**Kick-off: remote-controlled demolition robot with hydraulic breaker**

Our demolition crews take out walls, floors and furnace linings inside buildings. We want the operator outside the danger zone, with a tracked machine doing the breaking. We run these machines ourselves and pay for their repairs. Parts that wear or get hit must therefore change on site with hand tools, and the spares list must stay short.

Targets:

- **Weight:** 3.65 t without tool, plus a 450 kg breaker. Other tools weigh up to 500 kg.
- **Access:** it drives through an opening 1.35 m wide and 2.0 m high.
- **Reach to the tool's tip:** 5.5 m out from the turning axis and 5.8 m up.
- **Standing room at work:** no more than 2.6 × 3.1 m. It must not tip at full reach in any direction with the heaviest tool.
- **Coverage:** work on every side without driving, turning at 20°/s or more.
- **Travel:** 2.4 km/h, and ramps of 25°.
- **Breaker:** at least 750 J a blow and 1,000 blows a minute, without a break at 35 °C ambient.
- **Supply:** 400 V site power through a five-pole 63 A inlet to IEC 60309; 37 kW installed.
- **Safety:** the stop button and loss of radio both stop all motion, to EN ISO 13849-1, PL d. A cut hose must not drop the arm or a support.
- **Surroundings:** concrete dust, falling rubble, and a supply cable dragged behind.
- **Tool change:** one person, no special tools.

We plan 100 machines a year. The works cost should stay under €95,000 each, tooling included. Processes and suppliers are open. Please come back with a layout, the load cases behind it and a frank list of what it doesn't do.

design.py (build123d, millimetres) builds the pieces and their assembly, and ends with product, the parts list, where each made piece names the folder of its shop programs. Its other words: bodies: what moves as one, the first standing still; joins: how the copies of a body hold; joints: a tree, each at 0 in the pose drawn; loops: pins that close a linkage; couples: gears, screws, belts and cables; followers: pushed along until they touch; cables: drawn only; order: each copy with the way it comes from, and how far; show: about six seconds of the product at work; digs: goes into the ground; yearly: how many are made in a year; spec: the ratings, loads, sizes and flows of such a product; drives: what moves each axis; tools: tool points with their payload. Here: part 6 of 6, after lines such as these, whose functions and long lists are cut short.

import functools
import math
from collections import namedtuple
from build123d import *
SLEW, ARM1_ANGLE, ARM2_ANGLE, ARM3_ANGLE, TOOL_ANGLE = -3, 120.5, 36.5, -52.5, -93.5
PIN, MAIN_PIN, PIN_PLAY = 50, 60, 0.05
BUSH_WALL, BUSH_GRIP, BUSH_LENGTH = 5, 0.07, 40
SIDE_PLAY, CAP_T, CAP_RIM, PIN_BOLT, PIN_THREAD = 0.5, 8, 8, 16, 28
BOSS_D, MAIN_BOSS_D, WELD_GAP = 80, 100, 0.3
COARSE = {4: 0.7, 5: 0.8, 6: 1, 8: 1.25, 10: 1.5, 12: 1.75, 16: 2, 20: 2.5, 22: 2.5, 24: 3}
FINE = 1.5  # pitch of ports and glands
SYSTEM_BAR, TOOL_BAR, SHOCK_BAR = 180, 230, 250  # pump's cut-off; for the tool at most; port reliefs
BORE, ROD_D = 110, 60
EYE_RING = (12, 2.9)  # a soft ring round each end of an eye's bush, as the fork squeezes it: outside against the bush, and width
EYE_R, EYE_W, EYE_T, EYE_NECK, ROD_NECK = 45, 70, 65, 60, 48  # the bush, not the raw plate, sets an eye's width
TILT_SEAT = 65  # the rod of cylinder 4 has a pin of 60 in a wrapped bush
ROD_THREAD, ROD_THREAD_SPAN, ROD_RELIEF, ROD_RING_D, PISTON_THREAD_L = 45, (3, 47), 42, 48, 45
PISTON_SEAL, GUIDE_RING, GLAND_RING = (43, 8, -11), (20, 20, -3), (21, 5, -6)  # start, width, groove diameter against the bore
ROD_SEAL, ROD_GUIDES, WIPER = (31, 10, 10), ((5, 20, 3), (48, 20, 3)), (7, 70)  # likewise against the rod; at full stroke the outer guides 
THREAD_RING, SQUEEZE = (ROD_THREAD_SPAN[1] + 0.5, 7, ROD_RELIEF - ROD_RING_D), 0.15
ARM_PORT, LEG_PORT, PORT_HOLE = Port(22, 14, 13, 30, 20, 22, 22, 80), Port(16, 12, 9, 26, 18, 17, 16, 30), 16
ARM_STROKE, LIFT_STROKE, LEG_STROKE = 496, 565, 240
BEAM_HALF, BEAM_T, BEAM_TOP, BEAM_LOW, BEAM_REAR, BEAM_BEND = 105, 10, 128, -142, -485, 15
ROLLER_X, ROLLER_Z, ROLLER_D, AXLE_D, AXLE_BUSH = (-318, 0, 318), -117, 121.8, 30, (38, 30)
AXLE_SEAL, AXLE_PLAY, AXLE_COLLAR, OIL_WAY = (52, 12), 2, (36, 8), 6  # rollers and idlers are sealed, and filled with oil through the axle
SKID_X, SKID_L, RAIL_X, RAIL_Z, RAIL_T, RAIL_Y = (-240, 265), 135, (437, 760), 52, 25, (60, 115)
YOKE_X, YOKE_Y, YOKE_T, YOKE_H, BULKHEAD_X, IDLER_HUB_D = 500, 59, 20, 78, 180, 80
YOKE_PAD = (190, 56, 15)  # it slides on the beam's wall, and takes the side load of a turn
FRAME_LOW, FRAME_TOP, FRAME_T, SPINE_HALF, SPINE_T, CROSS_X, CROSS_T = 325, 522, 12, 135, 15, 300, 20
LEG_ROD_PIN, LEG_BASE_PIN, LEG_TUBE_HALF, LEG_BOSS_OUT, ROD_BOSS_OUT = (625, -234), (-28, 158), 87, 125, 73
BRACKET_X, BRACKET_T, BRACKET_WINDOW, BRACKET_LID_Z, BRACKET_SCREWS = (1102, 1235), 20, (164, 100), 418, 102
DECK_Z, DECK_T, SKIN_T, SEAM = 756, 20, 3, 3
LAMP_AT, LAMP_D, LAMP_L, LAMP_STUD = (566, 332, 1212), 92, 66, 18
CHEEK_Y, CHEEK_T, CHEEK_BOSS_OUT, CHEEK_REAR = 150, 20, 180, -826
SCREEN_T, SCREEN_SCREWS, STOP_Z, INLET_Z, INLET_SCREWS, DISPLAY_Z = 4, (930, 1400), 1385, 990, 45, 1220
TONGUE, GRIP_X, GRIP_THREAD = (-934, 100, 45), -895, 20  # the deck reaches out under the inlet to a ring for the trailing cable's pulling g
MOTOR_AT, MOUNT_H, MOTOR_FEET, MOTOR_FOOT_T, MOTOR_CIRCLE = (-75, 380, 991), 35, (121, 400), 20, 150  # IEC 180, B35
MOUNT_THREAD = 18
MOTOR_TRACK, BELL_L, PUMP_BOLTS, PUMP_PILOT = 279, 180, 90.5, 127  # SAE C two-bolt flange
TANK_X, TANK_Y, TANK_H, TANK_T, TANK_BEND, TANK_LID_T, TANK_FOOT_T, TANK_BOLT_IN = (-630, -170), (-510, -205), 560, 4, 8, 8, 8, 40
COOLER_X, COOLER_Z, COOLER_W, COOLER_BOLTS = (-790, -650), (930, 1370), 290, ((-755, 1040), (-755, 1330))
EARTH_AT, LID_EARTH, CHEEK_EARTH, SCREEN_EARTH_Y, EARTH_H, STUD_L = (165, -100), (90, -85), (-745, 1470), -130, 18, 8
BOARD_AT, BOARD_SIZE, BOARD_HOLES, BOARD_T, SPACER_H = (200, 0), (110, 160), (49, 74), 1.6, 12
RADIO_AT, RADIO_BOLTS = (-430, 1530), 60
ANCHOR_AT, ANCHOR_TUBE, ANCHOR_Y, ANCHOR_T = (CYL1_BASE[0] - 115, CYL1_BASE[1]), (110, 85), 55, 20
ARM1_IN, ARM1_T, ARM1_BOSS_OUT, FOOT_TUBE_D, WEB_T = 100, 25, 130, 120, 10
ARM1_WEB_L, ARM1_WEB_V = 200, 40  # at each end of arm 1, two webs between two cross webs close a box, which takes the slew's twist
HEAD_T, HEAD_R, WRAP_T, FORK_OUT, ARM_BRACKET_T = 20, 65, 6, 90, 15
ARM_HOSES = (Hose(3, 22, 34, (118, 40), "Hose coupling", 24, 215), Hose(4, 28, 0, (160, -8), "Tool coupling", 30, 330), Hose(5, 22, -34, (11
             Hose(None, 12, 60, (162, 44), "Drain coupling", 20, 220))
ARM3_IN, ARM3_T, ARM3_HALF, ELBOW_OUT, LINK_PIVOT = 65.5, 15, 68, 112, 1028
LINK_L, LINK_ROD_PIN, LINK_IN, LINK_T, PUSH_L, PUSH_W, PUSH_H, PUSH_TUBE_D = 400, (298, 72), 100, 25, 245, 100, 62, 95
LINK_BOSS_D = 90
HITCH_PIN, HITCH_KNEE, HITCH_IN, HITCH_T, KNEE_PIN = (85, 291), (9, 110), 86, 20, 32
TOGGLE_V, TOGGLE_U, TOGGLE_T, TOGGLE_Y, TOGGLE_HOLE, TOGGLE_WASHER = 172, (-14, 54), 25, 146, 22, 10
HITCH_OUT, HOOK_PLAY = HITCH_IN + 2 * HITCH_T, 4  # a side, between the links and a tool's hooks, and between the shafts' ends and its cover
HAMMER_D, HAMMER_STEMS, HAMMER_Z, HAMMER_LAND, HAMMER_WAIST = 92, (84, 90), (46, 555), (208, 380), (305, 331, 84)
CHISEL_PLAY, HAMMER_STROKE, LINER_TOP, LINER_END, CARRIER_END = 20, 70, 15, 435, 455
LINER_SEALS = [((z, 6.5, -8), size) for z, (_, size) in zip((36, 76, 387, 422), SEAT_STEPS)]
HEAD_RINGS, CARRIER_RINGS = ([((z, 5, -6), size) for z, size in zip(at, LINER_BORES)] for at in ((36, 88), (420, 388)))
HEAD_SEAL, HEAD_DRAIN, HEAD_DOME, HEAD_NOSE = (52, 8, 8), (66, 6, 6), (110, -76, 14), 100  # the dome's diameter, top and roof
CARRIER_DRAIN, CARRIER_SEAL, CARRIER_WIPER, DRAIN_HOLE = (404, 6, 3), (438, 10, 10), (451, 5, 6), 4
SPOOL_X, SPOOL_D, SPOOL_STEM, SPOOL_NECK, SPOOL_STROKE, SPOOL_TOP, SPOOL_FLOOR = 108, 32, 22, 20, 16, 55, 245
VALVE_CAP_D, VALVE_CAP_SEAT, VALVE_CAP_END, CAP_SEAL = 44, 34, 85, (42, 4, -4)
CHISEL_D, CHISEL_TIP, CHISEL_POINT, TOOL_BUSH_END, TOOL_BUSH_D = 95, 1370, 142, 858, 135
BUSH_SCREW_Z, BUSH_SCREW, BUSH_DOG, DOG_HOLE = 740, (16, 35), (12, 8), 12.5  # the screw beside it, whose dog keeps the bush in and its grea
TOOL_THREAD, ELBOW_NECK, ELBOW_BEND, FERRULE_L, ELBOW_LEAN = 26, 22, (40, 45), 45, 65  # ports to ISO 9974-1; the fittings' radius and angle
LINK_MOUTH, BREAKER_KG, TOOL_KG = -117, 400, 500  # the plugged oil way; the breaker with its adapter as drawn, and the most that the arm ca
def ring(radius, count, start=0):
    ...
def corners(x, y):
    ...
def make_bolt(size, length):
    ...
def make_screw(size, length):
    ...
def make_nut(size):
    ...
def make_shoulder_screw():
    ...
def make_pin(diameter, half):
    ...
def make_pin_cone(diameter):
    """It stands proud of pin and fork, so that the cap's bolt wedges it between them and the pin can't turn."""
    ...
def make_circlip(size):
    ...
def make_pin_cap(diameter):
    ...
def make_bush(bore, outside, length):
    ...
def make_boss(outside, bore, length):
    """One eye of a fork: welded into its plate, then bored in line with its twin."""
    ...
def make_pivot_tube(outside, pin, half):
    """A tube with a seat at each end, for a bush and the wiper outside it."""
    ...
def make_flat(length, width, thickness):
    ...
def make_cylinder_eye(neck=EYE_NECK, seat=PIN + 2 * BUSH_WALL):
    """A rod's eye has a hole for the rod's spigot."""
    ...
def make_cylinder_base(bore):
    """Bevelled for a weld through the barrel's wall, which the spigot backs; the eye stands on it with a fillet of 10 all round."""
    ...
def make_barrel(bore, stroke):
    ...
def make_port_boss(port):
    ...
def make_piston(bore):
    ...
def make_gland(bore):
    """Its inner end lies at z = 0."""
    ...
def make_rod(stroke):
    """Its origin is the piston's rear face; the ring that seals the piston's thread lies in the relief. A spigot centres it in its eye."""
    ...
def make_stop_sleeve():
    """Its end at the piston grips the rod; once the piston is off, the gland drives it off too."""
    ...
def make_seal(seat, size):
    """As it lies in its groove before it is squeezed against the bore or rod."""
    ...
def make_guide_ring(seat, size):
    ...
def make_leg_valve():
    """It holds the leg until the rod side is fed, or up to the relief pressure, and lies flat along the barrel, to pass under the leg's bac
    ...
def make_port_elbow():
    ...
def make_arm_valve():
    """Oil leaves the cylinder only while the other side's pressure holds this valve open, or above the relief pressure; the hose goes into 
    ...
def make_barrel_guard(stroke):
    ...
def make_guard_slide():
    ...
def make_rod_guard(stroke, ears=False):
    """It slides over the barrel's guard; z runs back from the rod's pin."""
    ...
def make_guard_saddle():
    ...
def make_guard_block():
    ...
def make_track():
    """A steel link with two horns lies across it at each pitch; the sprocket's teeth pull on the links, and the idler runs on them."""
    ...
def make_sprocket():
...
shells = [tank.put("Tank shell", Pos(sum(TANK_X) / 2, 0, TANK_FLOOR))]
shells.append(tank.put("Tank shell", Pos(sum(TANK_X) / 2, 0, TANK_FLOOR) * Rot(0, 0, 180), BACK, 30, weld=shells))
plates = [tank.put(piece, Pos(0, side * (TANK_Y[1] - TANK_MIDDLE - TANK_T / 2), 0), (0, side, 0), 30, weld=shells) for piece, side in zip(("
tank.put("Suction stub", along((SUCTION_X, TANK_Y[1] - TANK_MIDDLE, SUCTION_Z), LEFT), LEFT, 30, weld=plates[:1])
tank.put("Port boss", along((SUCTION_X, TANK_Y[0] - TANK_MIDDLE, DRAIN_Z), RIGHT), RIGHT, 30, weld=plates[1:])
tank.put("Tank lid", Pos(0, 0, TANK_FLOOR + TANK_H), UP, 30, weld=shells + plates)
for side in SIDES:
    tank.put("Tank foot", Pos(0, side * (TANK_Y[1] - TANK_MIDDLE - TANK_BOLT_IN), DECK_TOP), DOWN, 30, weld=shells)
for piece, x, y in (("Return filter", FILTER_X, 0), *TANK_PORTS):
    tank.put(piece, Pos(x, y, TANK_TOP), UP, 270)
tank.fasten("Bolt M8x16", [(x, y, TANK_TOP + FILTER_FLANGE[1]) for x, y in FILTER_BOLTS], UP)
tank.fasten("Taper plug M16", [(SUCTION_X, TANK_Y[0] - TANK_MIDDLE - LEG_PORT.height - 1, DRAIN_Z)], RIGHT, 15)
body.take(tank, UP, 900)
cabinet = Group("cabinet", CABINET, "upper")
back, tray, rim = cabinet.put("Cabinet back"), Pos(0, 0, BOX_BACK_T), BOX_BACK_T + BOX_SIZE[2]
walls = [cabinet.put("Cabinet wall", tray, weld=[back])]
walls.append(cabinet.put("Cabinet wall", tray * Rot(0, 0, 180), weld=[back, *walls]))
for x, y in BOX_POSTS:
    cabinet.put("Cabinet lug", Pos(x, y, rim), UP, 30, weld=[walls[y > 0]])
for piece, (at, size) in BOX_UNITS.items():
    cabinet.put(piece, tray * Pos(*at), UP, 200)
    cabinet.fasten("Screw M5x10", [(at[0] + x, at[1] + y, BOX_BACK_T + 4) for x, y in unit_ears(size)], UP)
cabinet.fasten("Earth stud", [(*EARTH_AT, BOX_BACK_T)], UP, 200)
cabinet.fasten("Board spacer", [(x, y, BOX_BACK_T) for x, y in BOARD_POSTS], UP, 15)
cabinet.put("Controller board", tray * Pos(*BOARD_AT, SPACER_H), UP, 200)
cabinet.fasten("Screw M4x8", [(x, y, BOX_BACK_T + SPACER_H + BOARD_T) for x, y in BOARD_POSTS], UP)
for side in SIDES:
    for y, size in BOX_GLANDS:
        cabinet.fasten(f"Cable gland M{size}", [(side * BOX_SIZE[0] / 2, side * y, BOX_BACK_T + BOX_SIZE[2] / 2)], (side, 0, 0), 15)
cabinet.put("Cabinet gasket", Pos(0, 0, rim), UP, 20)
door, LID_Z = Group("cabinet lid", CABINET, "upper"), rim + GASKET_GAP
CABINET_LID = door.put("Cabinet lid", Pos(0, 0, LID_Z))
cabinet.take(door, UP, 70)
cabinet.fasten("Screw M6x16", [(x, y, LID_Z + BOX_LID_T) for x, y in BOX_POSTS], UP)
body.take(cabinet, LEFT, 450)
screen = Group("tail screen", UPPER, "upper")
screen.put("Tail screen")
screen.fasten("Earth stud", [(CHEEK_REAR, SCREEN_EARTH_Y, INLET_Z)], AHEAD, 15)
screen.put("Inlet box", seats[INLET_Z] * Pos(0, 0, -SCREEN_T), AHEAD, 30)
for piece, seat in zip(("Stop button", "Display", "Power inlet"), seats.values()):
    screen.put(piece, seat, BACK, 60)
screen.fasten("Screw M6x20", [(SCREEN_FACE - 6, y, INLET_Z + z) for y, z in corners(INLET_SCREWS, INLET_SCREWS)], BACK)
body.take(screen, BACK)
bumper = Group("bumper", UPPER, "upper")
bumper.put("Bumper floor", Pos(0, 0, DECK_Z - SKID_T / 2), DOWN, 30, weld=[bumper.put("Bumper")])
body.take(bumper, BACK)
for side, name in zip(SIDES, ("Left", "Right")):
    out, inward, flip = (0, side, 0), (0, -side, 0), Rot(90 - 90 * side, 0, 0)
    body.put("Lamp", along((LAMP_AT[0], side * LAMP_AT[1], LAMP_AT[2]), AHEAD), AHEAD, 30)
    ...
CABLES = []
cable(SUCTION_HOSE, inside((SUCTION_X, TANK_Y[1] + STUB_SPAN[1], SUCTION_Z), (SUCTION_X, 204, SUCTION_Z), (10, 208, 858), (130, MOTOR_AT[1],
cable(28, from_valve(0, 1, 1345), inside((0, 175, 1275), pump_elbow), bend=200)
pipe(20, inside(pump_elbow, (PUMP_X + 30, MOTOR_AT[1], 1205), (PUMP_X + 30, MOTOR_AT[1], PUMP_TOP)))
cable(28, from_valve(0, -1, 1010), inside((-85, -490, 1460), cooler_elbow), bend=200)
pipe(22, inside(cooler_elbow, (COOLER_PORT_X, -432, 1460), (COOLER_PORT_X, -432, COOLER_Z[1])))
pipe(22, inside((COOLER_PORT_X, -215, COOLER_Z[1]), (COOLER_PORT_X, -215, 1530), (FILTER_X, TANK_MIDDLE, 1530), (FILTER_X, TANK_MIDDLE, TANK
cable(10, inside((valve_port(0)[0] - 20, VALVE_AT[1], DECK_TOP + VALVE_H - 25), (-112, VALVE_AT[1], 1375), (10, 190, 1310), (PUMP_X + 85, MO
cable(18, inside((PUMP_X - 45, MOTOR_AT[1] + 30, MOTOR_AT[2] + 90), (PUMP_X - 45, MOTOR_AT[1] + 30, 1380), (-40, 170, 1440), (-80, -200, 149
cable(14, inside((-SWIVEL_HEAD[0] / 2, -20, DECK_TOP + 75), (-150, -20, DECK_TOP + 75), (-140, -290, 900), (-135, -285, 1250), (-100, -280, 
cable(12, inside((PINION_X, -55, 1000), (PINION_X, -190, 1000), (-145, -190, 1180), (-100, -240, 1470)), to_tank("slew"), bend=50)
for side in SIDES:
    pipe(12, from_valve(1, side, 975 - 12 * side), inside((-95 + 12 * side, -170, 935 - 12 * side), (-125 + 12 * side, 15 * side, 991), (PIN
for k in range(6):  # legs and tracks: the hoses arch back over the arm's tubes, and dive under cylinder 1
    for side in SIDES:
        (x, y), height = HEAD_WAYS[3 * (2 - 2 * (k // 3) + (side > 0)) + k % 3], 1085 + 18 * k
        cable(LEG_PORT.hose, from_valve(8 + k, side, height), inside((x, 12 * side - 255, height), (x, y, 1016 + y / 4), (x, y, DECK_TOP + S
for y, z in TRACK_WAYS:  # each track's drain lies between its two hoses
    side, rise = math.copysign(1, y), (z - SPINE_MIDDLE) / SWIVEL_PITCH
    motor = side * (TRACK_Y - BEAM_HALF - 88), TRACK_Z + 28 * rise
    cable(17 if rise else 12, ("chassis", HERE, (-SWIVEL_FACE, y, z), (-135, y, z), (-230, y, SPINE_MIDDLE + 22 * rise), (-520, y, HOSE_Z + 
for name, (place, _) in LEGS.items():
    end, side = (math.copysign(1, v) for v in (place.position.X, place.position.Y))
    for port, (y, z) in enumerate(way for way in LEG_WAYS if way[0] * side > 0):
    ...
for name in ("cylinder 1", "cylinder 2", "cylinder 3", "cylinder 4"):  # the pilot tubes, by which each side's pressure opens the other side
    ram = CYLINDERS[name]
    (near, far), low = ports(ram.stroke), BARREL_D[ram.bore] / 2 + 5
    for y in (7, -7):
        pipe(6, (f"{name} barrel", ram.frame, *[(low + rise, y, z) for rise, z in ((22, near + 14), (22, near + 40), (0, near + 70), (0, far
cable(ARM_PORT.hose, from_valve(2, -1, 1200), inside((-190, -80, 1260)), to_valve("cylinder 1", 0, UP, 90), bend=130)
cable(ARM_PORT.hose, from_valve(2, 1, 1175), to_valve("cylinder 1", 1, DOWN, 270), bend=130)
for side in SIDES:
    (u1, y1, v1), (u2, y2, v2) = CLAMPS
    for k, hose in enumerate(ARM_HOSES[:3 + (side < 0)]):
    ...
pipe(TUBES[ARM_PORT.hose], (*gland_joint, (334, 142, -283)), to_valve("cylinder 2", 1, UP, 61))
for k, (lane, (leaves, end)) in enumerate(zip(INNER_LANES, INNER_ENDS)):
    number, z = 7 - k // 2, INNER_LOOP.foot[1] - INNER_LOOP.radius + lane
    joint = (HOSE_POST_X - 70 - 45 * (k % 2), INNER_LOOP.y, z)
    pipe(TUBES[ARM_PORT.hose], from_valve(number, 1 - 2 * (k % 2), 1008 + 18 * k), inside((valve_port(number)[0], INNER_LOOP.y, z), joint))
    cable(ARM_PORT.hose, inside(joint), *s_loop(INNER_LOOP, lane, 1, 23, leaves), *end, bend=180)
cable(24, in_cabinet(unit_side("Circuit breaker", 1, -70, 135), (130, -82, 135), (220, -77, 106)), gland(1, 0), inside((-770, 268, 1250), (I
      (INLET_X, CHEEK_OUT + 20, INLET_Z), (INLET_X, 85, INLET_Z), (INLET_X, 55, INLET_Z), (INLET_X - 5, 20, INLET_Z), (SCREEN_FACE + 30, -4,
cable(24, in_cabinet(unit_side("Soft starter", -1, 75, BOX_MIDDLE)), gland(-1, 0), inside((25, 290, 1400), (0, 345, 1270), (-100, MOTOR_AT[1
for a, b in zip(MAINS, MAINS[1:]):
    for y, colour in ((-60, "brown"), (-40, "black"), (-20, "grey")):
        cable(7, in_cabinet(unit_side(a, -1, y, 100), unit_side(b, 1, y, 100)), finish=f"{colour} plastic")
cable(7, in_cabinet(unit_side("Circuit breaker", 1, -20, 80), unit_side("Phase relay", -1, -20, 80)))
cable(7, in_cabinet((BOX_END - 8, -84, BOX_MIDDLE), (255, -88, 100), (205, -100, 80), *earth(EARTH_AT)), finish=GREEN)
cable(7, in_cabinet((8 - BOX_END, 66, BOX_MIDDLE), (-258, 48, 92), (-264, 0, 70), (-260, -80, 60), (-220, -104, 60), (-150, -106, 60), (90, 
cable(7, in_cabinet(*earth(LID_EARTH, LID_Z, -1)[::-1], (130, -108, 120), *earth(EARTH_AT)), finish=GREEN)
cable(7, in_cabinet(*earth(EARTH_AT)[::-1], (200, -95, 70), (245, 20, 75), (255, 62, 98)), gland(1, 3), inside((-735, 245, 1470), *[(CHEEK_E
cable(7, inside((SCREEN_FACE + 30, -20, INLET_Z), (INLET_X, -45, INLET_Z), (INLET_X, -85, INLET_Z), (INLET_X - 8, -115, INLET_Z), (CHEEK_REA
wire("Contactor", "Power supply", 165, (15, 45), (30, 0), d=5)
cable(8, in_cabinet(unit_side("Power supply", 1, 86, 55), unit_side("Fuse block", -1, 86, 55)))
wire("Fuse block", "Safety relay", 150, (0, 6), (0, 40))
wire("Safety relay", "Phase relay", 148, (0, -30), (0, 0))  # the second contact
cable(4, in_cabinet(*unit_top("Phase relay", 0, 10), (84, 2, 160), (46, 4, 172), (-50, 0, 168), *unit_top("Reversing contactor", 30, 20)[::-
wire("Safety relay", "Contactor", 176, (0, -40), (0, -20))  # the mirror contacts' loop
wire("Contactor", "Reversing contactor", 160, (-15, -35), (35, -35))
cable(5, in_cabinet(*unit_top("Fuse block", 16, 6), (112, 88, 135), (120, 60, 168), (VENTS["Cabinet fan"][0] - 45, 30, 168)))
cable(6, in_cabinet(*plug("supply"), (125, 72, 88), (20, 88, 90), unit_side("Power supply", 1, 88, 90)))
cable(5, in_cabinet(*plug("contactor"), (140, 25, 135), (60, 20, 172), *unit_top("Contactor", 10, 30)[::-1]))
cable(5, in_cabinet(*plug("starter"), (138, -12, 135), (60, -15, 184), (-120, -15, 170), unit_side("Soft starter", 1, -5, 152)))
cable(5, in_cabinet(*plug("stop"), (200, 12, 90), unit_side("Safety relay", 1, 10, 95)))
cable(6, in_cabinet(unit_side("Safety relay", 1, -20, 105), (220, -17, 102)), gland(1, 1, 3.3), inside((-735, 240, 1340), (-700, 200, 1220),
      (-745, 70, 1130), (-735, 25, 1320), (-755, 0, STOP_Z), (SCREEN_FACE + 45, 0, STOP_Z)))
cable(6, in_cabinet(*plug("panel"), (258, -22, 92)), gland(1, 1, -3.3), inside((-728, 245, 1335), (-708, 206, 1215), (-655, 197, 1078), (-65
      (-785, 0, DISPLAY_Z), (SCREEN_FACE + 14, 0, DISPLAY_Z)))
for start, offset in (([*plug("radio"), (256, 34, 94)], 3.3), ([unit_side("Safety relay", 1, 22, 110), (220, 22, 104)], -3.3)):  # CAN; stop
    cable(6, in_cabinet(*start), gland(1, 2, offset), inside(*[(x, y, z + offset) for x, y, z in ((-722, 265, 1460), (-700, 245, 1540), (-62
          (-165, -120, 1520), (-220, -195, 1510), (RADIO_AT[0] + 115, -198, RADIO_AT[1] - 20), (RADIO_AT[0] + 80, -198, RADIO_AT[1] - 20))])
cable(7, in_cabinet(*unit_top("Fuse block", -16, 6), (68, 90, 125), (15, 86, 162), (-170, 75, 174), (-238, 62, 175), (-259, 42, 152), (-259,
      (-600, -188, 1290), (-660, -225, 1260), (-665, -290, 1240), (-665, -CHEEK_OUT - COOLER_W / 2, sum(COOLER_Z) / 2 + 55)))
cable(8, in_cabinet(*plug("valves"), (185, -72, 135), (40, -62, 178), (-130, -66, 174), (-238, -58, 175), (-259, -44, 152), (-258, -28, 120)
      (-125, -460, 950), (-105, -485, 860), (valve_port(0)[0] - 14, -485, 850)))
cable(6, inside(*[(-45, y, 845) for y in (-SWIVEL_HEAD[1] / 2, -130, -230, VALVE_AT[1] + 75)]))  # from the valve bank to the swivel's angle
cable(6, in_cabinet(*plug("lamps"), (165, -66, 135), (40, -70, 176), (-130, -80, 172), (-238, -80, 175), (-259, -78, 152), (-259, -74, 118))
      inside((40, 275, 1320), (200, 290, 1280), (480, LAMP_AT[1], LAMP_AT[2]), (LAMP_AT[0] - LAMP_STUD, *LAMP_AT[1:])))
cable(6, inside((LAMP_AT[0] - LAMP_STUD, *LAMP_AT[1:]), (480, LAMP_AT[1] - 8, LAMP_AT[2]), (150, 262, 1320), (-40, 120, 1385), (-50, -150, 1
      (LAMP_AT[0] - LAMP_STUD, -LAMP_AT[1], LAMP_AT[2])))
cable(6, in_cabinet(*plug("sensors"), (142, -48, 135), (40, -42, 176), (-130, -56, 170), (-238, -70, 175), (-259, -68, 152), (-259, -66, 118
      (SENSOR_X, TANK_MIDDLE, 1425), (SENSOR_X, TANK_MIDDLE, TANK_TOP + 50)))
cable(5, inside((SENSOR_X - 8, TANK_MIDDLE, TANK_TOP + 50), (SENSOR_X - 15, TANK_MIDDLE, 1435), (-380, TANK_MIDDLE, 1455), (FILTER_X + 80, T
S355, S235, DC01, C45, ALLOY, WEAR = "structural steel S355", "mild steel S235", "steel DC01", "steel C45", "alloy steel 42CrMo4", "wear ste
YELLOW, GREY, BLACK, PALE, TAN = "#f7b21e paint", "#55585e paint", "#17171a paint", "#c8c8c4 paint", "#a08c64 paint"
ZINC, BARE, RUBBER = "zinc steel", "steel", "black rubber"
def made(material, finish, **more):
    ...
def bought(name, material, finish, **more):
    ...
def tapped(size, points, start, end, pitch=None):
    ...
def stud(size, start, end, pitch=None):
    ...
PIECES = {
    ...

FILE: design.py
    "Corner floor": made(S235, GREY),
    "Bumper floor": made(S235, GREY),
    "Side guard": made(S235, GREY),
    "Roof panel": made(S235, GREY),
    "Corner cheek": made(S235, BLACK),
    "Grille post": made(S235, BLACK),
    "Grille blade": made(S235, BLACK),
    "Grille strap": made(S235, BLACK),
    "Grille rib": made(S235, BLACK),
    "Tail screen": made(S235, BLACK),
    "Tank shell": made(S235, BLACK),
    "Tank side": made(S235, BLACK),
    "Tank lid": made(S235, BLACK),
    "Tank foot": made(S235, BLACK),
    "Tank suction side": made(S235, BLACK),
    "Suction stub": made(S235, BLACK),
    "Cabinet back": made(S235, PALE),
    "Cabinet wall": made(S235, PALE),
    "Cabinet lug": made(S235, PALE),
    "Cabinet lid": made(S235, PALE),
    "Cabinet gasket": made("rubber EPDM", RUBBER),
    "Controller board": made("FR4", "green plastic"),
    "Motor": bought("compact induction motor 400 V 37 kW 1470 rpm, IEC 180 B35, with thermistor", "cast iron", "#2f4f6f paint", grams=215000),
    "Rubber mount": bought("bonded vibration mount 60 x 35, M12", "steel", RUBBER, grams=300, threads=stud(12, 0, -16) + tapped(12, [(0, 0)], MOUNT_H, MOUNT_H - MOUNT_THREAD)),
    "Shaft coupling": bought("keyed jaw coupling 48 / 32, 310 N m", "steel", BARE, grams=5500),
    "Bell housing": bought("bell housing 350 to SAE C", "aluminium", "aluminium", grams=7000, threads=tapped(16, ring(PUMP_BOLTS, 2), BELL_L, BELL_L - 28)),
    "Pump": bought("load-sensing piston pump 71 cm3, 28 MPa, with stroke limiter set to 65 cm3", "cast iron", BLACK, grams=35000),
    "Return filter": bought("tank-top return filter 10 um, 150 l/min, with flange seal and blockage switch", "aluminium", "aluminium", grams=2600),
    "Breather": bought("filler breather", "PA6", "black plastic", grams=150, threads=stud(20, 0, -TANK_LID_T, FINE)),
    "Oil sensor": bought("oil level and temperature sensor 24 V", "brass", "brass", grams=300, threads=stud(20, 0, -TANK_LID_T, FINE)),
    "Oil cooler": bought("oil cooler 0.3 kW/K with shroud, thermostat and fan 24 V 150 W", "aluminium", BLACK, grams=17000, threads=[{"male": False, "d": 12, "pitch": COARSE[12], "from": [x, 0, z], "to": [x, -20, z]} for x, z in COOLER_BOLTS]),
    "Valve bank": bought("proportional valve bank, 14 sections, CAN, 24 V, with pilot valve, section limits, port reliefs and pressure sensors", "cast iron", BLACK, grams=52000),
    "Soft starter": bought("soft starter 400 V 37 kW with current sensing", "PC-ABS V0", "dark grey plastic", grams=2900),
    "Contactor": bought("contactor 400 V 80 A with mirror contact, coil 24 V", "PC-ABS V0", "light grey plastic", grams=1200),
    "Reversing contactor": bought("interlocked reversing contactor pair 400 V 80 A with mirror contacts, coils 24 V", "PC-ABS V0", "light grey plastic", grams=2500),
    "Phase relay": bought("phase sequence relay 400 V, fused, with a contact for each rotation", "PC-ABS V0", "light grey plastic", grams=150),
    "Safety relay": bought("safety relay 24 V, two channels, three contacts 6 A, with feedback loop, PL e", "PC-ABS V0", "#f2c200 plastic", grams=200),
    "Circuit breaker": bought("motor circuit breaker 400 V 62 to 73 A, three poles, temperature compensated", "PC-ABS V0", "light grey plastic", grams=1100),
    "Power supply": bought("fused power supply 400 V to 24 V 20 A", "aluminium", "aluminium", grams=900),
    "Fuse block": bought("fuse block 32 V 30 A with negative bus, blade fuses 10 A, 2 A and 2 A", "PC-ABS V0", "black plastic", grams=80),
    "Cabinet fan": bought("filter fan 24 V 5 W, 60 m3/h, IP54", "PC-ABS V0", "light grey plastic", grams=350),
    "Cabinet outlet": bought("outlet filter, IP54", "PC-ABS V0", "light grey plastic", grams=120),
    "Board spacer": bought("hexagon spacer M4 x 12", "brass", "brass", threads=stud(4, 0, -STUD_L) + tapped(4, [(0, 0)], SPACER_H, SPACER_H - 8)),
    "Earth stud": bought("earth stud M6 with lock washer, ring lug and nuts", "brass", "brass", threads=stud(6, 0, -STUD_L)),
    "Cable gland M32": bought("cable gland M32 x 1.5 with strain relief", "PA6", "black plastic", threads=stud(32, 0, -8, FINE)),
    "Cable gland M20": bought("cable gland M20 x 1.5 with strain relief, insert for one or two cables", "PA6", "black plastic", threads=stud(20, 0, -8, FINE)),
    "Radio receiver": bought("radio receiver 24 V, CAN, with two safety stop contacts and brass inserts", "PC-ABS V0", "dark grey plastic", grams=600, threads=tapped(8, ring(RADIO_BOLTS, 2), 0, 18)),
    "Stop button": bought("emergency stop button 60 on an extension collar, two NC contacts", "PC-ABS V0", "red plastic", grams=120, threads=stud(22, 0, -SCREEN_T - 2, FINE)),
    "Display": bought("status display 24 V, CAN", "PC-ABS V0", "black plastic", grams=600, threads=stud(20, 0, -14, FINE)),
    "Power inlet": bought("appliance inlet IEC 60309, 400 V 63 A, five poles", "PA6 V0", "red plastic", grams=700),
    "Inlet box": bought("terminal box for a 63 A inlet, IP67, with gasket, brass inserts and glands M32 and M20", "PA6 V0", "light grey plastic", grams=450, threads=tapped(6, corners(INLET_SCREWS, INLET_SCREWS), 0, -14)),
    "Cable anchor": bought("swivel load ring M20, 25 kN", "steel", ZINC, grams=550, threads=stud(GRIP_THREAD, 0, -DECK_T)),
    "Lamp": bought("LED work lamp 24 V 20 W", "aluminium", "chrome", grams=450, threads=stud(8, 0, -LAMP_STUD)),
    "Arm 1 side": made(S355, YELLOW),
    "Arm 2 half": made(S355, YELLOW),
    "Head wrap": made(S355, YELLOW),
    "Head plate": made(S355, YELLOW),
    "Arm bracket": made(S355, YELLOW),
    "Hose clamp": made(S355, YELLOW),
    "Clamp bar": made(S355, YELLOW),
    "Fender pad": made(S355, YELLOW),
    "Arm 3 side": made(S355, YELLOW),
    "Arm 3 back": made(S355, YELLOW),
    "Arm 3 belly": made(S355, YELLOW),
    "Elbow boss": made(S355, YELLOW),
    "Side link": made(S355, YELLOW),
    "Push bar": made(S355, YELLOW),
    "Arm 1 web": made(S355, YELLOW),
    "Arm 1 cross web": made(S355, YELLOW),
    "Arm 1 lug": made(S355, YELLOW),
    "Arm 1 boss": made(S355, YELLOW),
    "Fork boss": made(S355, YELLOW),
    "Link boss": made(S355, YELLOW),
    "Foot tube": made(S355, YELLOW),
    "Heel tube": made(S355, YELLOW),
    "Head tube": made(S355, YELLOW),
    "Link tube": made(S355, YELLOW),
    "Nose tube": made(S355, YELLOW),
    "Push tube": made(S355, YELLOW),
    "Hose fender": made(S235, BLACK),
    "Fender rib": made(S235, BLACK),
    "Left shield": made(S235, BLACK),
    "Right shield": made(S235, BLACK),
    "Shield bulkhead": made(S235, BLACK),
    "Adapter plate": made(S355, BLACK),
    "Hook plate": made(WEAR, BLACK),
    "Rear hook cover": made(S355, BLACK),
    "Front hook cover": made(S355, BLACK),
    "Hose coupling": bought("bulkhead union 16S, M24 x 1.5, with flat-face coupling ISO 16028 size 12", "steel", ZINC, grams=700, threads=stud(24, 0, -26, FINE)),
    "Tool coupling": bought("bulkhead union 20S, M30 x 2, with flat-face coupling ISO 16028 size 19", "steel", ZINC, grams=1300, threads=stud(30, 0, -26, 2)),
    "Hose union": bought("bulkhead union 16S, M24 x 1.5", "steel", ZINC, grams=300, threads=stud(24, 0, -26, FINE)),
    "Drain coupling": bought("bulkhead union 12S, M20 x 1.5, with flat-face coupling ISO 16028 size 6.3", "steel", ZINC, grams=400, threads=stud(20, 0, -26, FINE)),
    "Bulkhead nut M20": bought("bulkhead lock nut DIN 80705 M20 x 1.5", "steel", ZINC, threads=tapped(20, [(0, 0)], 0, 8, FINE)),
    "Bulkhead nut M24": bought("bulkhead lock nut DIN 80705 M24 x 1.5", "steel", ZINC, threads=tapped(24, [(0, 0)], 0, 8, FINE)),
    "Bulkhead nut M30": bought("bulkhead lock nut DIN 80705 M30 x 2", "steel", ZINC, threads=tapped(30, [(0, 0)], 0, 8, 2)),
    "Hose clip": bought("twin hose clamp DIN 3015, 22 mm", "aluminium", "aluminium"),
    "Rear hitch link": made(WEAR, TAN),
    "Front hitch link": made(WEAR, TAN),
    "Hitch spacer": made(S355, TAN),
    "Toggle lug": made(WEAR, TAN),
    "Toggle nut": made(S355, BLACK),
    "Knee pin": made(ALLOY, BARE),
    "Toggle washer": bought("spherical washer with conical seat DIN 6319 C and G, M16", "steel", ZINC),
    "Circlip 32": bought("circlip DIN 471 32", "spring steel", "blackened steel", flexible=True),
    "Circlip 50": bought("circlip DIN 471 50", "spring steel", "blackened steel", flexible=True),
    "Circlip 60": bought("circlip DIN 471 60", "spring steel", "blackened steel", flexible=True),
    "Breaker body": made("cast steel", YELLOW),
    "Breaker flange": made(S355, YELLOW),
    "Breaker lid": made(S355, BLACK),
    "Breaker liner": made(ALLOY, BARE),
    "Seal carrier": made(ALLOY, BARE),
    "Gas head": made(ALLOY, BARE),
    "Hammer piston": made(ALLOY, BARE),
    "Spool": made(ALLOY, BARE),
    "Valve cap": made(ALLOY, BARE),
    "Tool bush": made(ALLOY, BARE),
    "Chisel": made(ALLOY, "blackened steel"),
    "Retainer": made(ALLOY, "blackened steel"),
    "Hammer seal": bought("polyurethane hammer seal 90 x 100", "TPU", "#2a6fb0 plastic"),
    "Head seal": bought("polyurethane hammer seal 84 x 92", "TPU", "#2a6fb0 plastic"),
    "Hammer wiper": bought("polyurethane wiper 90 x 96", "TPU", "#2a6fb0 plastic"),
    "Liner seal 146": bought("static seal 138 x 146", "rubber NBR", RUBBER),
    "Liner seal 144": bought("static seal 136 x 144", "rubber NBR", RUBBER),
    "Liner seal 142": bought("static seal 134 x 142", "rubber NBR", RUBBER),
    "Liner seal 140": bought("static seal 132 x 140", "rubber NBR", RUBBER),
    "Housing seal 112": bought("static seal 106 x 112", "rubber NBR", RUBBER),
    "Housing seal 110": bought("static seal 104 x 110", "rubber NBR", RUBBER),
    "Valve cap seal": bought("static seal 30 x 34", "rubber NBR", RUBBER),
    "Lock pin": bought("spring pin ISO 8752 10 x 140", "steel", BARE),
    "Bush screw": bought("set screw with dog point ISO 4028 M16 x 35", "steel", "blackened steel", threads=stud(BUSH_SCREW[0], 0, BUSH_DOG[1] - BUSH_SCREW[1])),
    "Accumulator": bought("hydraulic diaphragm accumulator 25 MPa, flanged, with face seal", "steel", YELLOW, grams=8000),
    "Plug M16": bought("screw plug DIN 908 M16 x 1.5 with captive seal", "steel", ZINC, threads=stud(16, 0, -12, FINE)),
    "Plug M22": bought("screw plug DIN 908 M22 x 1.5 with captive seal", "steel", ZINC, threads=stud(22, 0, -12, FINE)),
    "Taper plug M16": bought("taper screw plug DIN 906 M16 x 1.5", "steel", ZINC, threads=stud(16, 0, -10, FINE)),
    "Taper plug M22": bought("taper screw plug DIN 906 M22 x 1.5", "steel", ZINC, threads=stud(22, 0, -10, FINE)),
    "Tool elbow": bought("swept hose fitting 45 degrees, DN19, 16 bore, with adjustable stud M26 x 1.5", "steel", ZINC, grams=400, threads=stud(TOOL_THREAD, 0, -16, FINE)),
    "Hose nipple": bought("hose fitting with taper stud M20 x 1.5", "steel", ZINC, threads=stud(20, 0, -14, FINE)),
    "Drain nipple": bought("hose fitting with taper stud M16 x 1.5", "steel", ZINC, threads=stud(16, 0, -14, FINE)),
    "Grease nipple": bought("grease nipple DIN 71412 A M8", "steel", ZINC, threads=stud(8, 0, -6)),
    "Pin 60x360": made(ALLOY, BARE),
    "Pin 60x260": made(ALLOY, BARE),
    "Pin 60x250": made(ALLOY, BARE),
    "Pin 60x224": made(ALLOY, BARE),
    "Pin 60x302": made(ALLOY, BARE),
    "Pin cap 60": made(S235, ZINC),
    "Pin cone 60": bought("split cone sleeve for an expanding pin, 60 x 22", "steel", ZINC),
    "Bush 60": bought("self-lubricating plain bush ISO 4379 60 x 70 x 40", "bronze", "bronze"),
    "Pin 50x260": made(ALLOY, BARE),
    "Pin 50x180": made(ALLOY, BARE),
    "Pin 50x250": made(ALLOY, BARE),
    "Pin 50x146": made(ALLOY, BARE),
    "Pin 50x302": made(ALLOY, BARE),
    "Pin cap 50": made(S235, ZINC),
    "Pin cone 50": bought("split cone sleeve for an expanding pin, 50 x 22", "steel", ZINC),
    "Bush 50": bought("self-lubricating plain bush ISO 4379 50 x 60 x 40", "bronze", "bronze"),
    "Leg pin cap 50": made(S235, YELLOW),
    "Eye bush": bought("self-lubricating plain bush ISO 4379 50 x 60 x 70", "bronze", "bronze"),
    "Tilt bush": bought("self-lubricating wrapped bush ISO 3547 60 x 65 x 70", "bronze", "bronze"),
    "Axle bush": bought("self-lubricating plain bush ISO 4379 30 x 38 x 30", "bronze", "bronze"),
    "Axle seal": bought("metal-cased cassette seal 30 x 52 x 12", "rubber NBR", RUBBER),
    "Shoulder screw": bought("shoulder screw ISO 7379 12 x 8, M10", "steel", ZINC, threads=stud(10, 0, -16)),
    "Black bolt M16x45": {"bought": "ISO4017 M16x45", "finish": "blackened steel"},
    "Black bolt M16x55": {"bought": "ISO4017 M16x55", "finish": "blackened steel"},
    "Black bolt M16x75": {"bought": "ISO4017 M16x75", "finish": "blackened steel"},
    "Bolt M6x30": {"bought": "ISO4017 M6x30"},
    "Bolt M6x35": {"bought": "ISO4017 M6x35"},
    "Bolt M8x16": {"bought": "ISO4017 M8x16"},
    "Bolt M8x35": {"bought": "ISO4017 M8x35"},
    "Bolt M8x45": {"bought": "ISO4017 M8x45"},
    "Bolt M10x16": {"bought": "ISO4017 M10x16"},
    "Bolt M10x20": {"bought": "ISO4017 M10x20"},
    "Bolt M10x30": {"bought": "ISO4017 M10x30"},
    "Bolt M12x25": {"bought": "ISO4017 M12x25"},
    "Bolt M12x30": {"bought": "ISO4017 M12x30"},
    "Bolt M12x35": {"bought": "ISO4017 M12x35"},
    "Bolt M12x45": {"bought": "ISO4017 M12x45"},
    "Bolt M16x30": {"bought": "ISO4017 M16x30"},
    "Bolt M16x40": {"bought": "ISO4017 M16x40"},
    "Bolt M16x55": {"bought": "ISO4017 M16x55"},
    "Bolt M16x75": {"bought": "ISO4017 M16x75"},
    "Bolt M16x120": {"bought": "ISO4017 M16x120"},
    "Nut M8": {"bought": "ISO4032 M8"},
    "Nut M12": {"bought": "ISO4032 M12"},
    "Nut M16": {"bought": "ISO4032 M16"},
    "Nut M20": {"bought": "ISO4032 M20"},
    "Screw M4x8": {"bought": "ISO7380 M4x8"},
    "Screw M5x10": {"bought": "ISO7380 M5x10"},
    "Screw M6x10": {"bought": "ISO7380 M6x10"},
    "Screw M6x16": {"bought": "ISO7380 M6x16"},
    "Screw M6x20": {"bought": "ISO7380 M6x20"},
    "Screw M8x12": {"bought": "ISO7380 M8x12"},
    "Screw M8x14": {"bought": "ISO7380 M8x14"},
    "Screw M8x16": {"bought": "ISO7380 M8x16"},
}


BLOW = [{"move": {"hammer": lift, "spool": spool}, "seconds": 0.12} for lift, spool in ((HAMMER_LIFT - 10, SPOOL_STROKE), (CHISEL_PLAY, 0))]

def copies(name, piece):
    return [place * piece for place in PLACES[name]]


if __name__ == "__main__":
    assembly = Compound(children=[
        *copies("Frame floor", make_frame_floor()),  # Frame floor
        *copies("Frame web", make_frame_web()),  # Frame web
        *copies("Cross web", make_cross_web()),  # Cross web
        *copies("Frame top", make_frame_top()),  # Frame top
        *copies("Pedestal", make_pedestal()),  # Pedestal
        *copies("Pedestal rib", make_pedestal_rib()),  # Pedestal rib
        *copies("Spine bulkhead", make_spine_bulkhead()),  # Spine bulkhead
        *copies("Belly cover", make_belly_cover()),  # Belly cover
        *copies("Pedestal flange", make_pedestal_flange()),  # Pedestal flange
        *copies("Left beam half", make_left_beam_half()),  # Left beam half
        *copies("Right beam half", make_right_beam_half()),  # Right beam half
        *copies("Beam bulkhead", make_beam_bulkhead()),  # Beam bulkhead
        *copies("Beam end", make_beam_end()),  # Beam end
        *copies("Motor plate", make_motor_plate()),  # Motor plate
        *copies("Motor rib", make_motor_rib()),  # Motor rib
        *copies("Track skid", make_track_skid()),  # Track skid
        *copies("Bracket lid", make_bracket_lid()),  # Bracket lid
        *copies("Grease lid", make_grease_lid()),  # Grease lid
        *copies("Leg lug", make_leg_lug()),  # Leg lug
        *copies("Idler rail", make_flat(RAIL_X[1] - RAIL_X[0], RAIL_Y[1] - RAIL_Y[0], RAIL_T)),  # Idler rail
        *copies("Inner bracket plate", make_bracket_plate(BRACKET_X[0])),  # Inner bracket plate
        *copies("Outer bracket plate", make_bracket_plate(BRACKET_X[1])),  # Outer bracket plate
        *copies("Bracket floor", make_flat(BRACKET_X[1] - BRACKET_X[0] - BRACKET_T, 2 * SPINE_HALF, FRAME_T)),  # Bracket floor
        *copies("Leg tube", make_pivot_tube(BOSS_D, PIN, LEG_TUBE_HALF)),  # Leg tube
        *copies("Leg cap tube", make_cap_tube()),  # Leg cap tube
        *copies("Sprocket", make_sprocket()),  # Sprocket
        *copies("Roller", make_roller()),  # Roller
        *copies("Idler hub", make_idler_hub()),  # Idler hub
        *copies("Idler disc", make_idler_disc()),  # Idler disc
        *copies("Yoke bridge", make_yoke_bridge()),  # Yoke bridge
        *copies("Yoke arm", make_yoke_arm()),  # Yoke arm
        *copies("Yoke pad", make_flat(*YOKE_PAD)),  # Yoke pad
        *copies("Idler axle", make_axle(YOKE_Y)),  # Idler axle
        *copies("Roller axle", make_axle(BEAM_HALF - BEAM_T)),  # Roller axle
        *copies("Track", make_track()),  # Track
        *copies("Travel motor", make_travel_motor()),  # Travel motor
        *copies("Travel hub", make_travel_hub()),  # Travel hub
        *copies("Track tensioner", make_tensioner()),  # Track tensioner
        *copies("Slew inner ring", make_slew_inner_ring()),  # Slew inner ring
        *copies("Slew outer ring", make_slew_outer_ring()),  # Slew outer ring
        *copies("Slew motor", make_slew_motor()),  # Slew motor
        *copies("Slew pinion", make_slew_pinion()),  # Slew pinion
        *copies("Swivel housing", make_swivel_housing()),  # Swivel housing
        *copies("Swivel spool", make_swivel_spool()),  # Swivel spool
        *copies("Leg back", make_leg_back()),  # Leg back
        *copies("Leg side", make_leg_side()),  # Leg side
        *copies("Leg belly", make_leg_belly()),  # Leg belly
        *copies("Toe plate", make_toe_plate()),  # Toe plate
        *copies("Foot plate", make_foot_plate()),  # Foot plate
        *copies("Leg cap", make_leg_cap()),  # Leg cap
        *copies("Sole", make_sole()),  # Sole
        *copies("Sole sleeve", make_sole_sleeve()),  # Sole sleeve
        *copies("Leg boss", make_boss(BOSS_D, PIN, LEG_BOSS_OUT - LEG_TUBE_HALF - SIDE_PLAY)),  # Leg boss
        *copies("Stop sleeve", make_stop_sleeve()),  # Stop sleeve
        *copies("Arm barrel", make_barrel(BORE, ARM_STROKE)),  # Arm barrel
        *copies("Arm rod", make_rod(ARM_STROKE)),  # Arm rod
        *copies("Lift barrel", make_barrel(BORE, LIFT_STROKE)),  # Lift barrel
        *copies("Lift rod", make_rod(LIFT_STROKE)),  # Lift rod
        *copies("Leg barrel", make_barrel(BORE, LEG_STROKE)),  # Leg barrel
        *copies("Leg rod", make_rod(LEG_STROKE)),  # Leg rod
        *copies("Cylinder eye", make_cylinder_eye()),  # Cylinder eye
        *copies("Rod eye", make_cylinder_eye(ROD_NECK)),  # Rod eye
        *copies("Tilt eye", make_cylinder_eye(ROD_NECK, TILT_SEAT)),  # Tilt eye
        *copies("Port boss", make_port_boss(LEG_PORT)),  # Port boss
        *copies("Arm port boss", make_port_boss(ARM_PORT)),  # Arm port boss
        *copies("Guard saddle", make_guard_saddle()),  # Guard saddle
        *copies("Guard block", make_guard_block()),  # Guard block
        *copies("Cylinder base 110", make_cylinder_base(BORE)),  # Cylinder base 110
        *copies("Gland 110", make_gland(BORE)),  # Gland 110
        *copies("Piston 110", make_piston(BORE)),  # Piston 110
        *copies("Piston seal 110", make_seal(PISTON_SEAL, BORE)),  # Piston seal 110
        *copies("Guide ring 110", make_guide_ring(GUIDE_RING, BORE)),  # Guide ring 110
        *copies("Gland seal 110", make_seal(GLAND_RING, BORE)),  # Gland seal 110
        *copies("Rod guide", make_guide_ring(ROD_GUIDES[0], ROD_D)),  # Rod guide
        *copies("Rod seal", make_seal(ROD_SEAL, ROD_D)),  # Rod seal
        *copies("Thread seal", make_seal(THREAD_RING, ROD_RING_D)),  # Thread seal
        *copies("Wiper", make_boss(WIPER[1] + 0.2, ROD_D - 1.2, WIPER[0])),  # Wiper
        *copies("Pin wiper", make_boss(PIN + 2 * BUSH_WALL + 0.2, PIN - 1.2, WIPER[0])),  # Pin wiper
        *copies("Eye ring", make_boss(PIN + 2 * BUSH_WALL + EYE_RING[0], PIN + 2 * BUSH_WALL, EYE_RING[1])),  # Eye ring
        *copies("Tilt ring", make_boss(TILT_SEAT + EYE_RING[0], TILT_SEAT, EYE_RING[1])),  # Tilt ring
        *copies("Leg valve", make_leg_valve()),  # Leg valve
        *copies("Port elbow", make_port_elbow()),  # Port elbow
        *copies("Arm valve", make_arm_valve()),  # Arm valve
        *copies("Arm barrel guard", make_barrel_guard(ARM_STROKE)),  # Arm barrel guard
        *copies("Arm rod guard", make_rod_guard(ARM_STROKE)),  # Arm rod guard
        *copies("Lift barrel guard", make_barrel_guard(LIFT_STROKE)),  # Lift barrel guard
        *copies("Lift rod guard", make_rod_guard(LIFT_STROKE)),  # Lift rod guard
        *copies("Eared rod guard", make_rod_guard(ARM_STROKE, ears=True)),  # Eared rod guard
        *copies("Guard slide", make_guard_slide()),  # Guard slide
        *copies("Deck", make_deck()),  # Deck
        *copies("Ring plate", make_ring_plate()),  # Ring plate
        *copies("Cover post", make_cover_post()),  # Cover post
        *copies("Tail stay", make_tail_stay()),  # Tail stay
        *copies("Cheek", make_cheek()),  # Cheek
        *copies("Slot wall", make_slot_wall()),  # Slot wall
        *copies("Hose post", make_hose_post()),  # Hose post
        *copies("Outer post bar", make_post_bar(1)),  # Outer post bar
        *copies("Inner post bar", make_post_bar(-1)),  # Inner post bar
        *copies("Torque plate", make_torque_plate()),  # Torque plate
        *copies("Lamp bracket", make_lamp_bracket()),  # Lamp bracket
        *copies("Hood lug", make_hood_lug()),  # Hood lug
        *copies("Main boss", make_boss(MAIN_BOSS_D, MAIN_PIN, CHEEK_BOSS_OUT - CHEEK_Y)),  # Main boss
        *copies("Anchor tube", make_boss(*ANCHOR_TUBE, 2 * CHEEK_Y)),  # Anchor tube
        *copies("Anchor lug", make_anchor_lug()),  # Anchor lug
        *copies("Left hood", make_left_hood()),  # Left hood
        *copies("Right hood", make_right_hood()),  # Right hood
        *copies("Hood rim", make_hood_rim()),  # Hood rim
        *copies("Left corner", make_left_corner()),  # Left corner
        *copies("Right corner", make_right_corner()),  # Right corner
        *copies("Bumper", make_bumper()),  # Bumper
        *copies("Tail cover", make_tail_cover()),  # Tail cover
        *copies("Corner floor", make_corner_floor()),  # Corner floor
        *copies("Bumper floor", make_bumper_floor()),  # Bumper floor
        *copies("Side guard", make_side_guard()),  # Side guard
        *copies("Roof panel", make_roof_panel()),  # Roof panel
        *copies("Corner cheek", make_corner_cheek()),  # Corner cheek
        *copies("Grille post", make_grille_post()),  # Grille post
        *copies("Grille blade", make_grille_blade()),  # Grille blade
        *copies("Grille strap", make_grille_strap()),  # Grille strap
        *copies("Grille rib", make_grille_rib()),  # Grille rib
        *copies("Tail screen", make_tail_screen()),  # Tail screen
        *copies("Tank shell", make_tank_shell()),  # Tank shell
        *copies("Tank side", make_tank_side()),  # Tank side
        *copies("Tank lid", make_tank_lid()),  # Tank lid
        *copies("Tank foot", make_tank_foot()),  # Tank foot
        *copies("Tank suction side", make_tank_side(suction=True)),  # Tank suction side
        *copies("Suction stub", make_suction_stub()),  # Suction stub
        *copies("Cabinet back", make_cabinet_back()),  # Cabinet back
        *copies("Cabinet wall", make_cabinet_wall()),  # Cabinet wall
        *copies("Cabinet lug", make_cabinet_lug()),  # Cabinet lug
        *copies("Cabinet lid", make_cabinet_lid()),  # Cabinet lid
        *copies("Cabinet gasket", make_cabinet_gasket()),  # Cabinet gasket
        *copies("Controller board", make_controller_board()),  # Controller board
        *copies("Motor", make_motor()),  # Motor
        *copies("Rubber mount", make_rubber_mount()),  # Rubber mount
        *copies("Shaft coupling", make_shaft_coupling()),  # Shaft coupling
        *copies("Bell housing", make_bell_housing()),  # Bell housing
        *copies("Pump", make_pump()),  # Pump
        *copies("Return filter", make_return_filter()),  # Return filter
        *copies("Breather", make_tank_fitting(20, 70, 70, 12)),  # Breather
        *copies("Oil sensor", make_tank_fitting(20, 34, 50, 240)),  # Oil sensor
        *copies("Oil cooler", make_cooler()),  # Oil cooler
        *copies("Valve bank", make_valve_bank()),  # Valve bank
        *copies("Soft starter", make_cabinet_unit("Soft starter")),  # Soft starter
        *copies("Contactor", make_cabinet_unit("Contactor")),  # Contactor
        *copies("Reversing contactor", make_cabinet_unit("Reversing contactor")),  # Reversing contactor
        *copies("Phase relay", make_cabinet_unit("Phase relay")),  # Phase relay
        *copies("Safety relay", make_cabinet_unit("Safety relay")),  # Safety relay
        *copies("Circuit breaker", make_cabinet_unit("Circuit breaker")),  # Circuit breaker
        *copies("Power supply", make_cabinet_unit("Power supply")),  # Power supply
        *copies("Fuse block", make_cabinet_unit("Fuse block")),  # Fuse block
        *copies("Cabinet fan", make_cabinet_vent("Cabinet fan")),  # Cabinet fan
        *copies("Cabinet outlet", make_cabinet_vent("Cabinet outlet")),  # Cabinet outlet
        *copies("Board spacer", make_board_spacer()),  # Board spacer
        *copies("Earth stud", make_earth_stud()),  # Earth stud
        *copies("Cable gland M32", make_cable_gland(32)),  # Cable gland M32
        *copies("Cable gland M20", make_cable_gland(20)),  # Cable gland M20
        *copies("Radio receiver", make_radio_receiver()),  # Radio receiver
        *copies("Stop button", make_stop_button()),  # Stop button
        *copies("Display", make_display()),  # Display
        *copies("Power inlet", make_power_inlet()),  # Power inlet
        *copies("Inlet box", make_inlet_box()),  # Inlet box
        *copies("Cable anchor", make_cable_anchor()),  # Cable anchor
        *copies("Lamp", make_lamp()),  # Lamp
        *copies("Arm 1 side", make_arm1_side()),  # Arm 1 side
        *copies("Arm 2 half", make_arm2_half()),  # Arm 2 half
        *copies("Head wrap", make_head_wrap()),  # Head wrap
        *copies("Head plate", make_head_plate()),  # Head plate
        *copies("Arm bracket", make_arm_bracket()),  # Arm bracket
        *copies("Hose clamp", make_hose_clamp()),  # Hose clamp
        *copies("Clamp bar", make_clamp_bar()),  # Clamp bar
        *copies("Fender pad", make_fender_pad()),  # Fender pad
        *copies("Arm 3 side", make_arm3_side()),  # Arm 3 side
        *copies("Arm 3 back", make_arm3_back()),  # Arm 3 back
        *copies("Arm 3 belly", make_arm3_belly()),  # Arm 3 belly
        *copies("Elbow boss", make_elbow_boss()),  # Elbow boss
        *copies("Side link", make_side_link()),  # Side link
        *copies("Push bar", make_push_bar()),  # Push bar
        *copies("Arm 1 web", make_flat(ARM1_WEB_L, 2 * ARM1_IN, WEB_T)),  # Arm 1 web
        *copies("Arm 1 cross web", make_arm1_cross_web()),  # Arm 1 cross web
        *copies("Arm 1 lug", make_arm1_lug()),  # Arm 1 lug
        *copies("Arm 1 boss", make_boss(BOSS_D, PIN, ARM1_BOSS_OUT - EYE_W / 2 - SIDE_PLAY)),  # Arm 1 boss
        *copies("Fork boss", make_boss(BOSS_D, PIN, FORK_OUT - EYE_W / 2 - SIDE_PLAY)),  # Fork boss
        *copies("Link boss", make_boss(LINK_BOSS_D, MAIN_PIN, LINK_IN - EYE_W / 2 - SIDE_PLAY)),  # Link boss
        *copies("Foot tube", make_pivot_tube(FOOT_TUBE_D, MAIN_PIN, CHEEK_Y - SIDE_PLAY)),  # Foot tube
        *copies("Heel tube", make_pivot_tube(MAIN_BOSS_D, MAIN_PIN, ARM1_IN - SIDE_PLAY)),  # Heel tube
        *copies("Head tube", make_pivot_tube(MAIN_BOSS_D, MAIN_PIN, ARM3_IN - SIDE_PLAY)),  # Head tube
        *copies("Link tube", make_pivot_tube(BOSS_D, PIN, LINK_IN - SIDE_PLAY)),  # Link tube
        *copies("Nose tube", make_pivot_tube(MAIN_BOSS_D, MAIN_PIN, HITCH_IN - SIDE_PLAY)),  # Nose tube
        *copies("Push tube", make_pivot_tube(PUSH_TUBE_D, PIN, LINK_IN - SIDE_PLAY)),  # Push tube
        *copies("Hose fender", make_hose_fender()),  # Hose fender
        *copies("Fender rib", make_fender_rib()),  # Fender rib
        *copies("Left shield", make_left_shield()),  # Left shield
        *copies("Right shield", make_right_shield()),  # Right shield
        *copies("Shield bulkhead", make_shield_bulkhead()),  # Shield bulkhead
        *copies("Adapter plate", make_adapter_plate()),  # Adapter plate
        *copies("Hook plate", make_hook_plate()),  # Hook plate
        *copies("Rear hook cover", make_rear_hook_cover()),  # Rear hook cover
        *copies("Front hook cover", make_front_hook_cover()),  # Front hook cover
        *copies("Hose coupling", make_hose_coupling(ARM_HOSES[0])),  # Hose coupling
        *copies("Tool coupling", make_hose_coupling(ARM_HOSES[1])),  # Tool coupling
        *copies("Hose union", make_hose_union(ARM_HOSES[2])),  # Hose union
        *copies("Drain coupling", make_hose_coupling(ARM_HOSES[3])),  # Drain coupling
        *copies("Bulkhead nut M20", make_bulkhead_nut(20)),  # Bulkhead nut M20
        *copies("Bulkhead nut M24", make_bulkhead_nut(24)),  # Bulkhead nut M24
        *copies("Bulkhead nut M30", make_bulkhead_nut(30)),  # Bulkhead nut M30
        *copies("Hose clip", make_hose_clip()),  # Hose clip
        *copies("Rear hitch link", make_rear_hitch_link()),  # Rear hitch link
        *copies("Front hitch link", make_front_hitch_link()),  # Front hitch link
        *copies("Hitch spacer", make_boss(MAIN_BOSS_D, MAIN_PIN, HITCH_T)),  # Hitch spacer
        *copies("Toggle lug", make_toggle_lug(HITCH_IN + HITCH_T, TOGGLE_HOLE)),  # Toggle lug
        *copies("Toggle nut", make_toggle_lug(HITCH_OUT, 16)),  # Toggle nut
        *copies("Knee pin", make_knee_pin()),  # Knee pin
        *copies("Toggle washer", make_toggle_washer()),  # Toggle washer
        *copies("Circlip 32", make_circlip(KNEE_PIN)),  # Circlip 32
        *copies("Circlip 50", make_circlip(PIN)),  # Circlip 50
        *copies("Circlip 60", make_circlip(MAIN_PIN)),  # Circlip 60
        *copies("Breaker body", make_breaker_body()),  # Breaker body
        *copies("Breaker flange", make_breaker_flange()),  # Breaker flange
        *copies("Breaker lid", make_breaker_lid()),  # Breaker lid
        *copies("Breaker liner", make_breaker_liner()),  # Breaker liner
        *copies("Seal carrier", make_seal_carrier()),  # Seal carrier

        *copies("Gas head", make_gas_head()),  # Gas head
        *copies("Hammer piston", make_hammer_piston()),  # Hammer piston
        *copies("Spool", make_spool()),  # Spool
        *copies("Valve cap", make_valve_cap()),  # Valve cap
        *copies("Tool bush", make_tool_bush()),  # Tool bush
        *copies("Chisel", make_chisel()),  # Chisel
        *copies("Retainer", make_retainer()),  # Retainer
        *copies("Hammer seal", make_seal(CARRIER_SEAL, HAMMER_STEMS[1])),  # Hammer seal
        *copies("Head seal", make_seal(HEAD_SEAL, HAMMER_STEMS[0])),  # Head seal
        *copies("Hammer wiper", make_seal(CARRIER_WIPER, HAMMER_STEMS[1])),  # Hammer wiper
        *copies("Liner seal 146", make_seal(*LINER_SEALS[0])),  # Liner seal 146
        *copies("Liner seal 144", make_seal(*LINER_SEALS[1])),  # Liner seal 144
        *copies("Liner seal 142", make_seal(*LINER_SEALS[2])),  # Liner seal 142
        *copies("Liner seal 140", make_seal(*LINER_SEALS[3])),  # Liner seal 140
        *copies("Housing seal 112", make_seal(*HEAD_RINGS[0])),  # Housing seal 112
        *copies("Housing seal 110", make_seal(*HEAD_RINGS[1])),  # Housing seal 110
        *copies("Valve cap seal", make_seal(CAP_SEAL, VALVE_CAP_SEAT)),  # Valve cap seal
        *copies("Lock pin", make_lock_pin()),  # Lock pin
        *copies("Bush screw", make_bush_screw()),  # Bush screw
        *copies("Accumulator", make_accumulator()),  # Accumulator
        *copies("Plug M16", make_plug(16)),  # Plug M16
        *copies("Plug M22", make_plug(22)),  # Plug M22
        *copies("Taper plug M16", make_taper_plug(16)),  # Taper plug M16
        *copies("Taper plug M22", make_taper_plug(22)),  # Taper plug M22
        *copies("Tool elbow", make_tool_elbow()),  # Tool elbow
        *copies("Hose nipple", make_hose_nipple()),  # Hose nipple
        *copies("Drain nipple", make_hose_nipple(16)),  # Drain nipple
        *copies("Grease nipple", make_grease_nipple()),  # Grease nipple
        *copies("Pin 60x360", make_pin(MAIN_PIN, CHEEK_BOSS_OUT)),  # Pin 60x360
        *copies("Pin 60x260", make_pin(MAIN_PIN, ARM1_BOSS_OUT)),  # Pin 60x260
        *copies("Pin 60x250", make_pin(MAIN_PIN, LINK_IN + LINK_T)),  # Pin 60x250
        *copies("Pin 60x224", make_pin(MAIN_PIN, ELBOW_OUT)),  # Pin 60x224
        *copies("Pin 60x302", make_hitch_shaft(MAIN_PIN)),  # Pin 60x302
        *copies("Pin cap 60", make_pin_cap(MAIN_PIN)),  # Pin cap 60
        *copies("Pin cone 60", make_pin_cone(MAIN_PIN)),  # Pin cone 60
        *copies("Bush 60", make_bush(MAIN_PIN, MAIN_PIN + 2 * BUSH_WALL, BUSH_LENGTH)),  # Bush 60
        *copies("Pin 50x260", make_pin(PIN, ARM1_BOSS_OUT)),  # Pin 50x260
        *copies("Pin 50x180", make_pin(PIN, FORK_OUT)),  # Pin 50x180
        *copies("Pin 50x250", make_pin(PIN, LEG_BOSS_OUT)),  # Pin 50x250
        *copies("Pin 50x146", make_pin(PIN, ROD_BOSS_OUT)),  # Pin 50x146
        *copies("Pin 50x302", make_hitch_shaft(PIN)),  # Pin 50x302
        *copies("Pin cap 50", make_pin_cap(PIN)),  # Pin cap 50
        *copies("Pin cone 50", make_pin_cone(PIN)),  # Pin cone 50
        *copies("Bush 50", make_bush(PIN, PIN + 2 * BUSH_WALL, BUSH_LENGTH)),  # Bush 50
        *copies("Leg pin cap 50", make_pin_cap(PIN)),  # Leg pin cap 50
        *copies("Eye bush", make_bush(PIN, PIN + 2 * BUSH_WALL, EYE_W)),  # Eye bush
        *copies("Tilt bush", make_bush(MAIN_PIN, TILT_SEAT, EYE_W)),  # Tilt bush
        *copies("Axle bush", make_bush(AXLE_D, *AXLE_BUSH)),  # Axle bush
        *copies("Axle seal", make_boss(AXLE_SEAL[0] + 0.2, AXLE_D - 1.2, AXLE_SEAL[1])),  # Axle seal
        *copies("Shoulder screw", make_shoulder_screw()),  # Shoulder screw
        *copies("Black bolt M16x45", make_bolt(16, 45)),  # Black bolt M16x45
        *copies("Black bolt M16x55", make_bolt(16, 55)),  # Black bolt M16x55
        *copies("Black bolt M16x75", make_bolt(16, 75)),  # Black bolt M16x75
        *copies("Bolt M6x30", make_bolt(6, 30)),  # Bolt M6x30
        *copies("Bolt M6x35", make_bolt(6, 35)),  # Bolt M6x35
        *copies("Bolt M8x16", make_bolt(8, 16)),  # Bolt M8x16
        *copies("Bolt M8x35", make_bolt(8, 35)),  # Bolt M8x35
        *copies("Bolt M8x45", make_bolt(8, 45)),  # Bolt M8x45
        *copies("Bolt M10x16", make_bolt(10, 16)),  # Bolt M10x16
        *copies("Bolt M10x20", make_bolt(10, 20)),  # Bolt M10x20
        *copies("Bolt M10x30", make_bolt(10, 30)),  # Bolt M10x30
        *copies("Bolt M12x25", make_bolt(12, 25)),  # Bolt M12x25
        *copies("Bolt M12x30", make_bolt(12, 30)),  # Bolt M12x30
        *copies("Bolt M12x35", make_bolt(12, 35)),  # Bolt M12x35
        *copies("Bolt M12x45", make_bolt(12, 45)),  # Bolt M12x45
        *copies("Bolt M16x30", make_bolt(16, 30)),  # Bolt M16x30
        *copies("Bolt M16x40", make_bolt(16, 40)),  # Bolt M16x40
        *copies("Bolt M16x55", make_bolt(16, 55)),  # Bolt M16x55
        *copies("Bolt M16x75", make_bolt(16, 75)),  # Bolt M16x75
        *copies("Bolt M16x120", make_bolt(16, 120)),  # Bolt M16x120
        *copies("Nut M8", make_nut(8)),  # Nut M8
        *copies("Nut M12", make_nut(12)),  # Nut M12
        *copies("Nut M16", make_nut(16)),  # Nut M16
        *copies("Nut M20", make_nut(20)),  # Nut M20
        *copies("Screw M4x8", make_screw(4, 8)),  # Screw M4x8
        *copies("Screw M5x10", make_screw(5, 10)),  # Screw M5x10
        *copies("Screw M6x10", make_screw(6, 10)),  # Screw M6x10
        *copies("Screw M6x16", make_screw(6, 16)),  # Screw M6x16
        *copies("Screw M6x20", make_screw(6, 20)),  # Screw M6x20
        *copies("Screw M8x12", make_screw(8, 12)),  # Screw M8x12
        *copies("Screw M8x14", make_screw(8, 14)),  # Screw M8x14
        *copies("Screw M8x16", make_screw(8, 16)),  # Screw M8x16
    ])

product = {
    "name": "Remote-controlled demolition robot with hydraulic breaker",
    "yearly": 100,
    "pieces": {name: piece if "bought" in piece else {"folder": name.lower().replace(" ", "_"), **piece} for name, piece in PIECES.items()},
    "bodies": BODIES,
    "joins": JOINS,
    "joints": JOINTS,
    "loops": LOOPS,
    "couples": COUPLES,
    "followers": FOLLOWERS,
    "drives": DRIVES,
    "tools": [{"on": chisel, "at": point(BREAKER, (0, 0, CHISEL_TIP)), "payload_kg": TOOL_KG - BREAKER_KG}],
    "digs": [chisel],
    "cables": CABLES,
    "order": robot.steps,
    "show": [
        {"move": {"slew": 25, **strokes(95, 27, -42, -90)}, "seconds": 1.4},
        {"move": {**strokes(100, 17, -44, -90), "hammer": CHISEL_PLAY, "chisel": CHISEL_PLAY}, "seconds": 0.7},
        *BLOW * 3,
        {"move": {"slew": -20, **strokes(100, 42, 15, 0)}, "seconds": 1.5},
        *BLOW * 2,
        {"move": {"slew": 0, **strokes(ARM1_ANGLE, ARM2_ANGLE, ARM3_ANGLE, TOOL_ANGLE), "hammer": 0, "chisel": 0, "rear right leg cylinder stroke": -150,
                  "left track": 180, "right track": 180}, "seconds": 1.4},
        {"move": {"rear right leg cylinder stroke": 0}, "seconds": 0.6},
    ],
    "spec": {
        "grams": 3650000 + 450000,
        "volts": 400,
        "watts": 37000,
        "flows": FLOWS,
        "loads": [*[{"in": ram.barrel, "bar": SHOCK_BAR} for ram in CYLINDERS.values()], {"in": CABINET_LID, "bar": 0.02}],  # the cabinet holds only its own warm air
    },
}
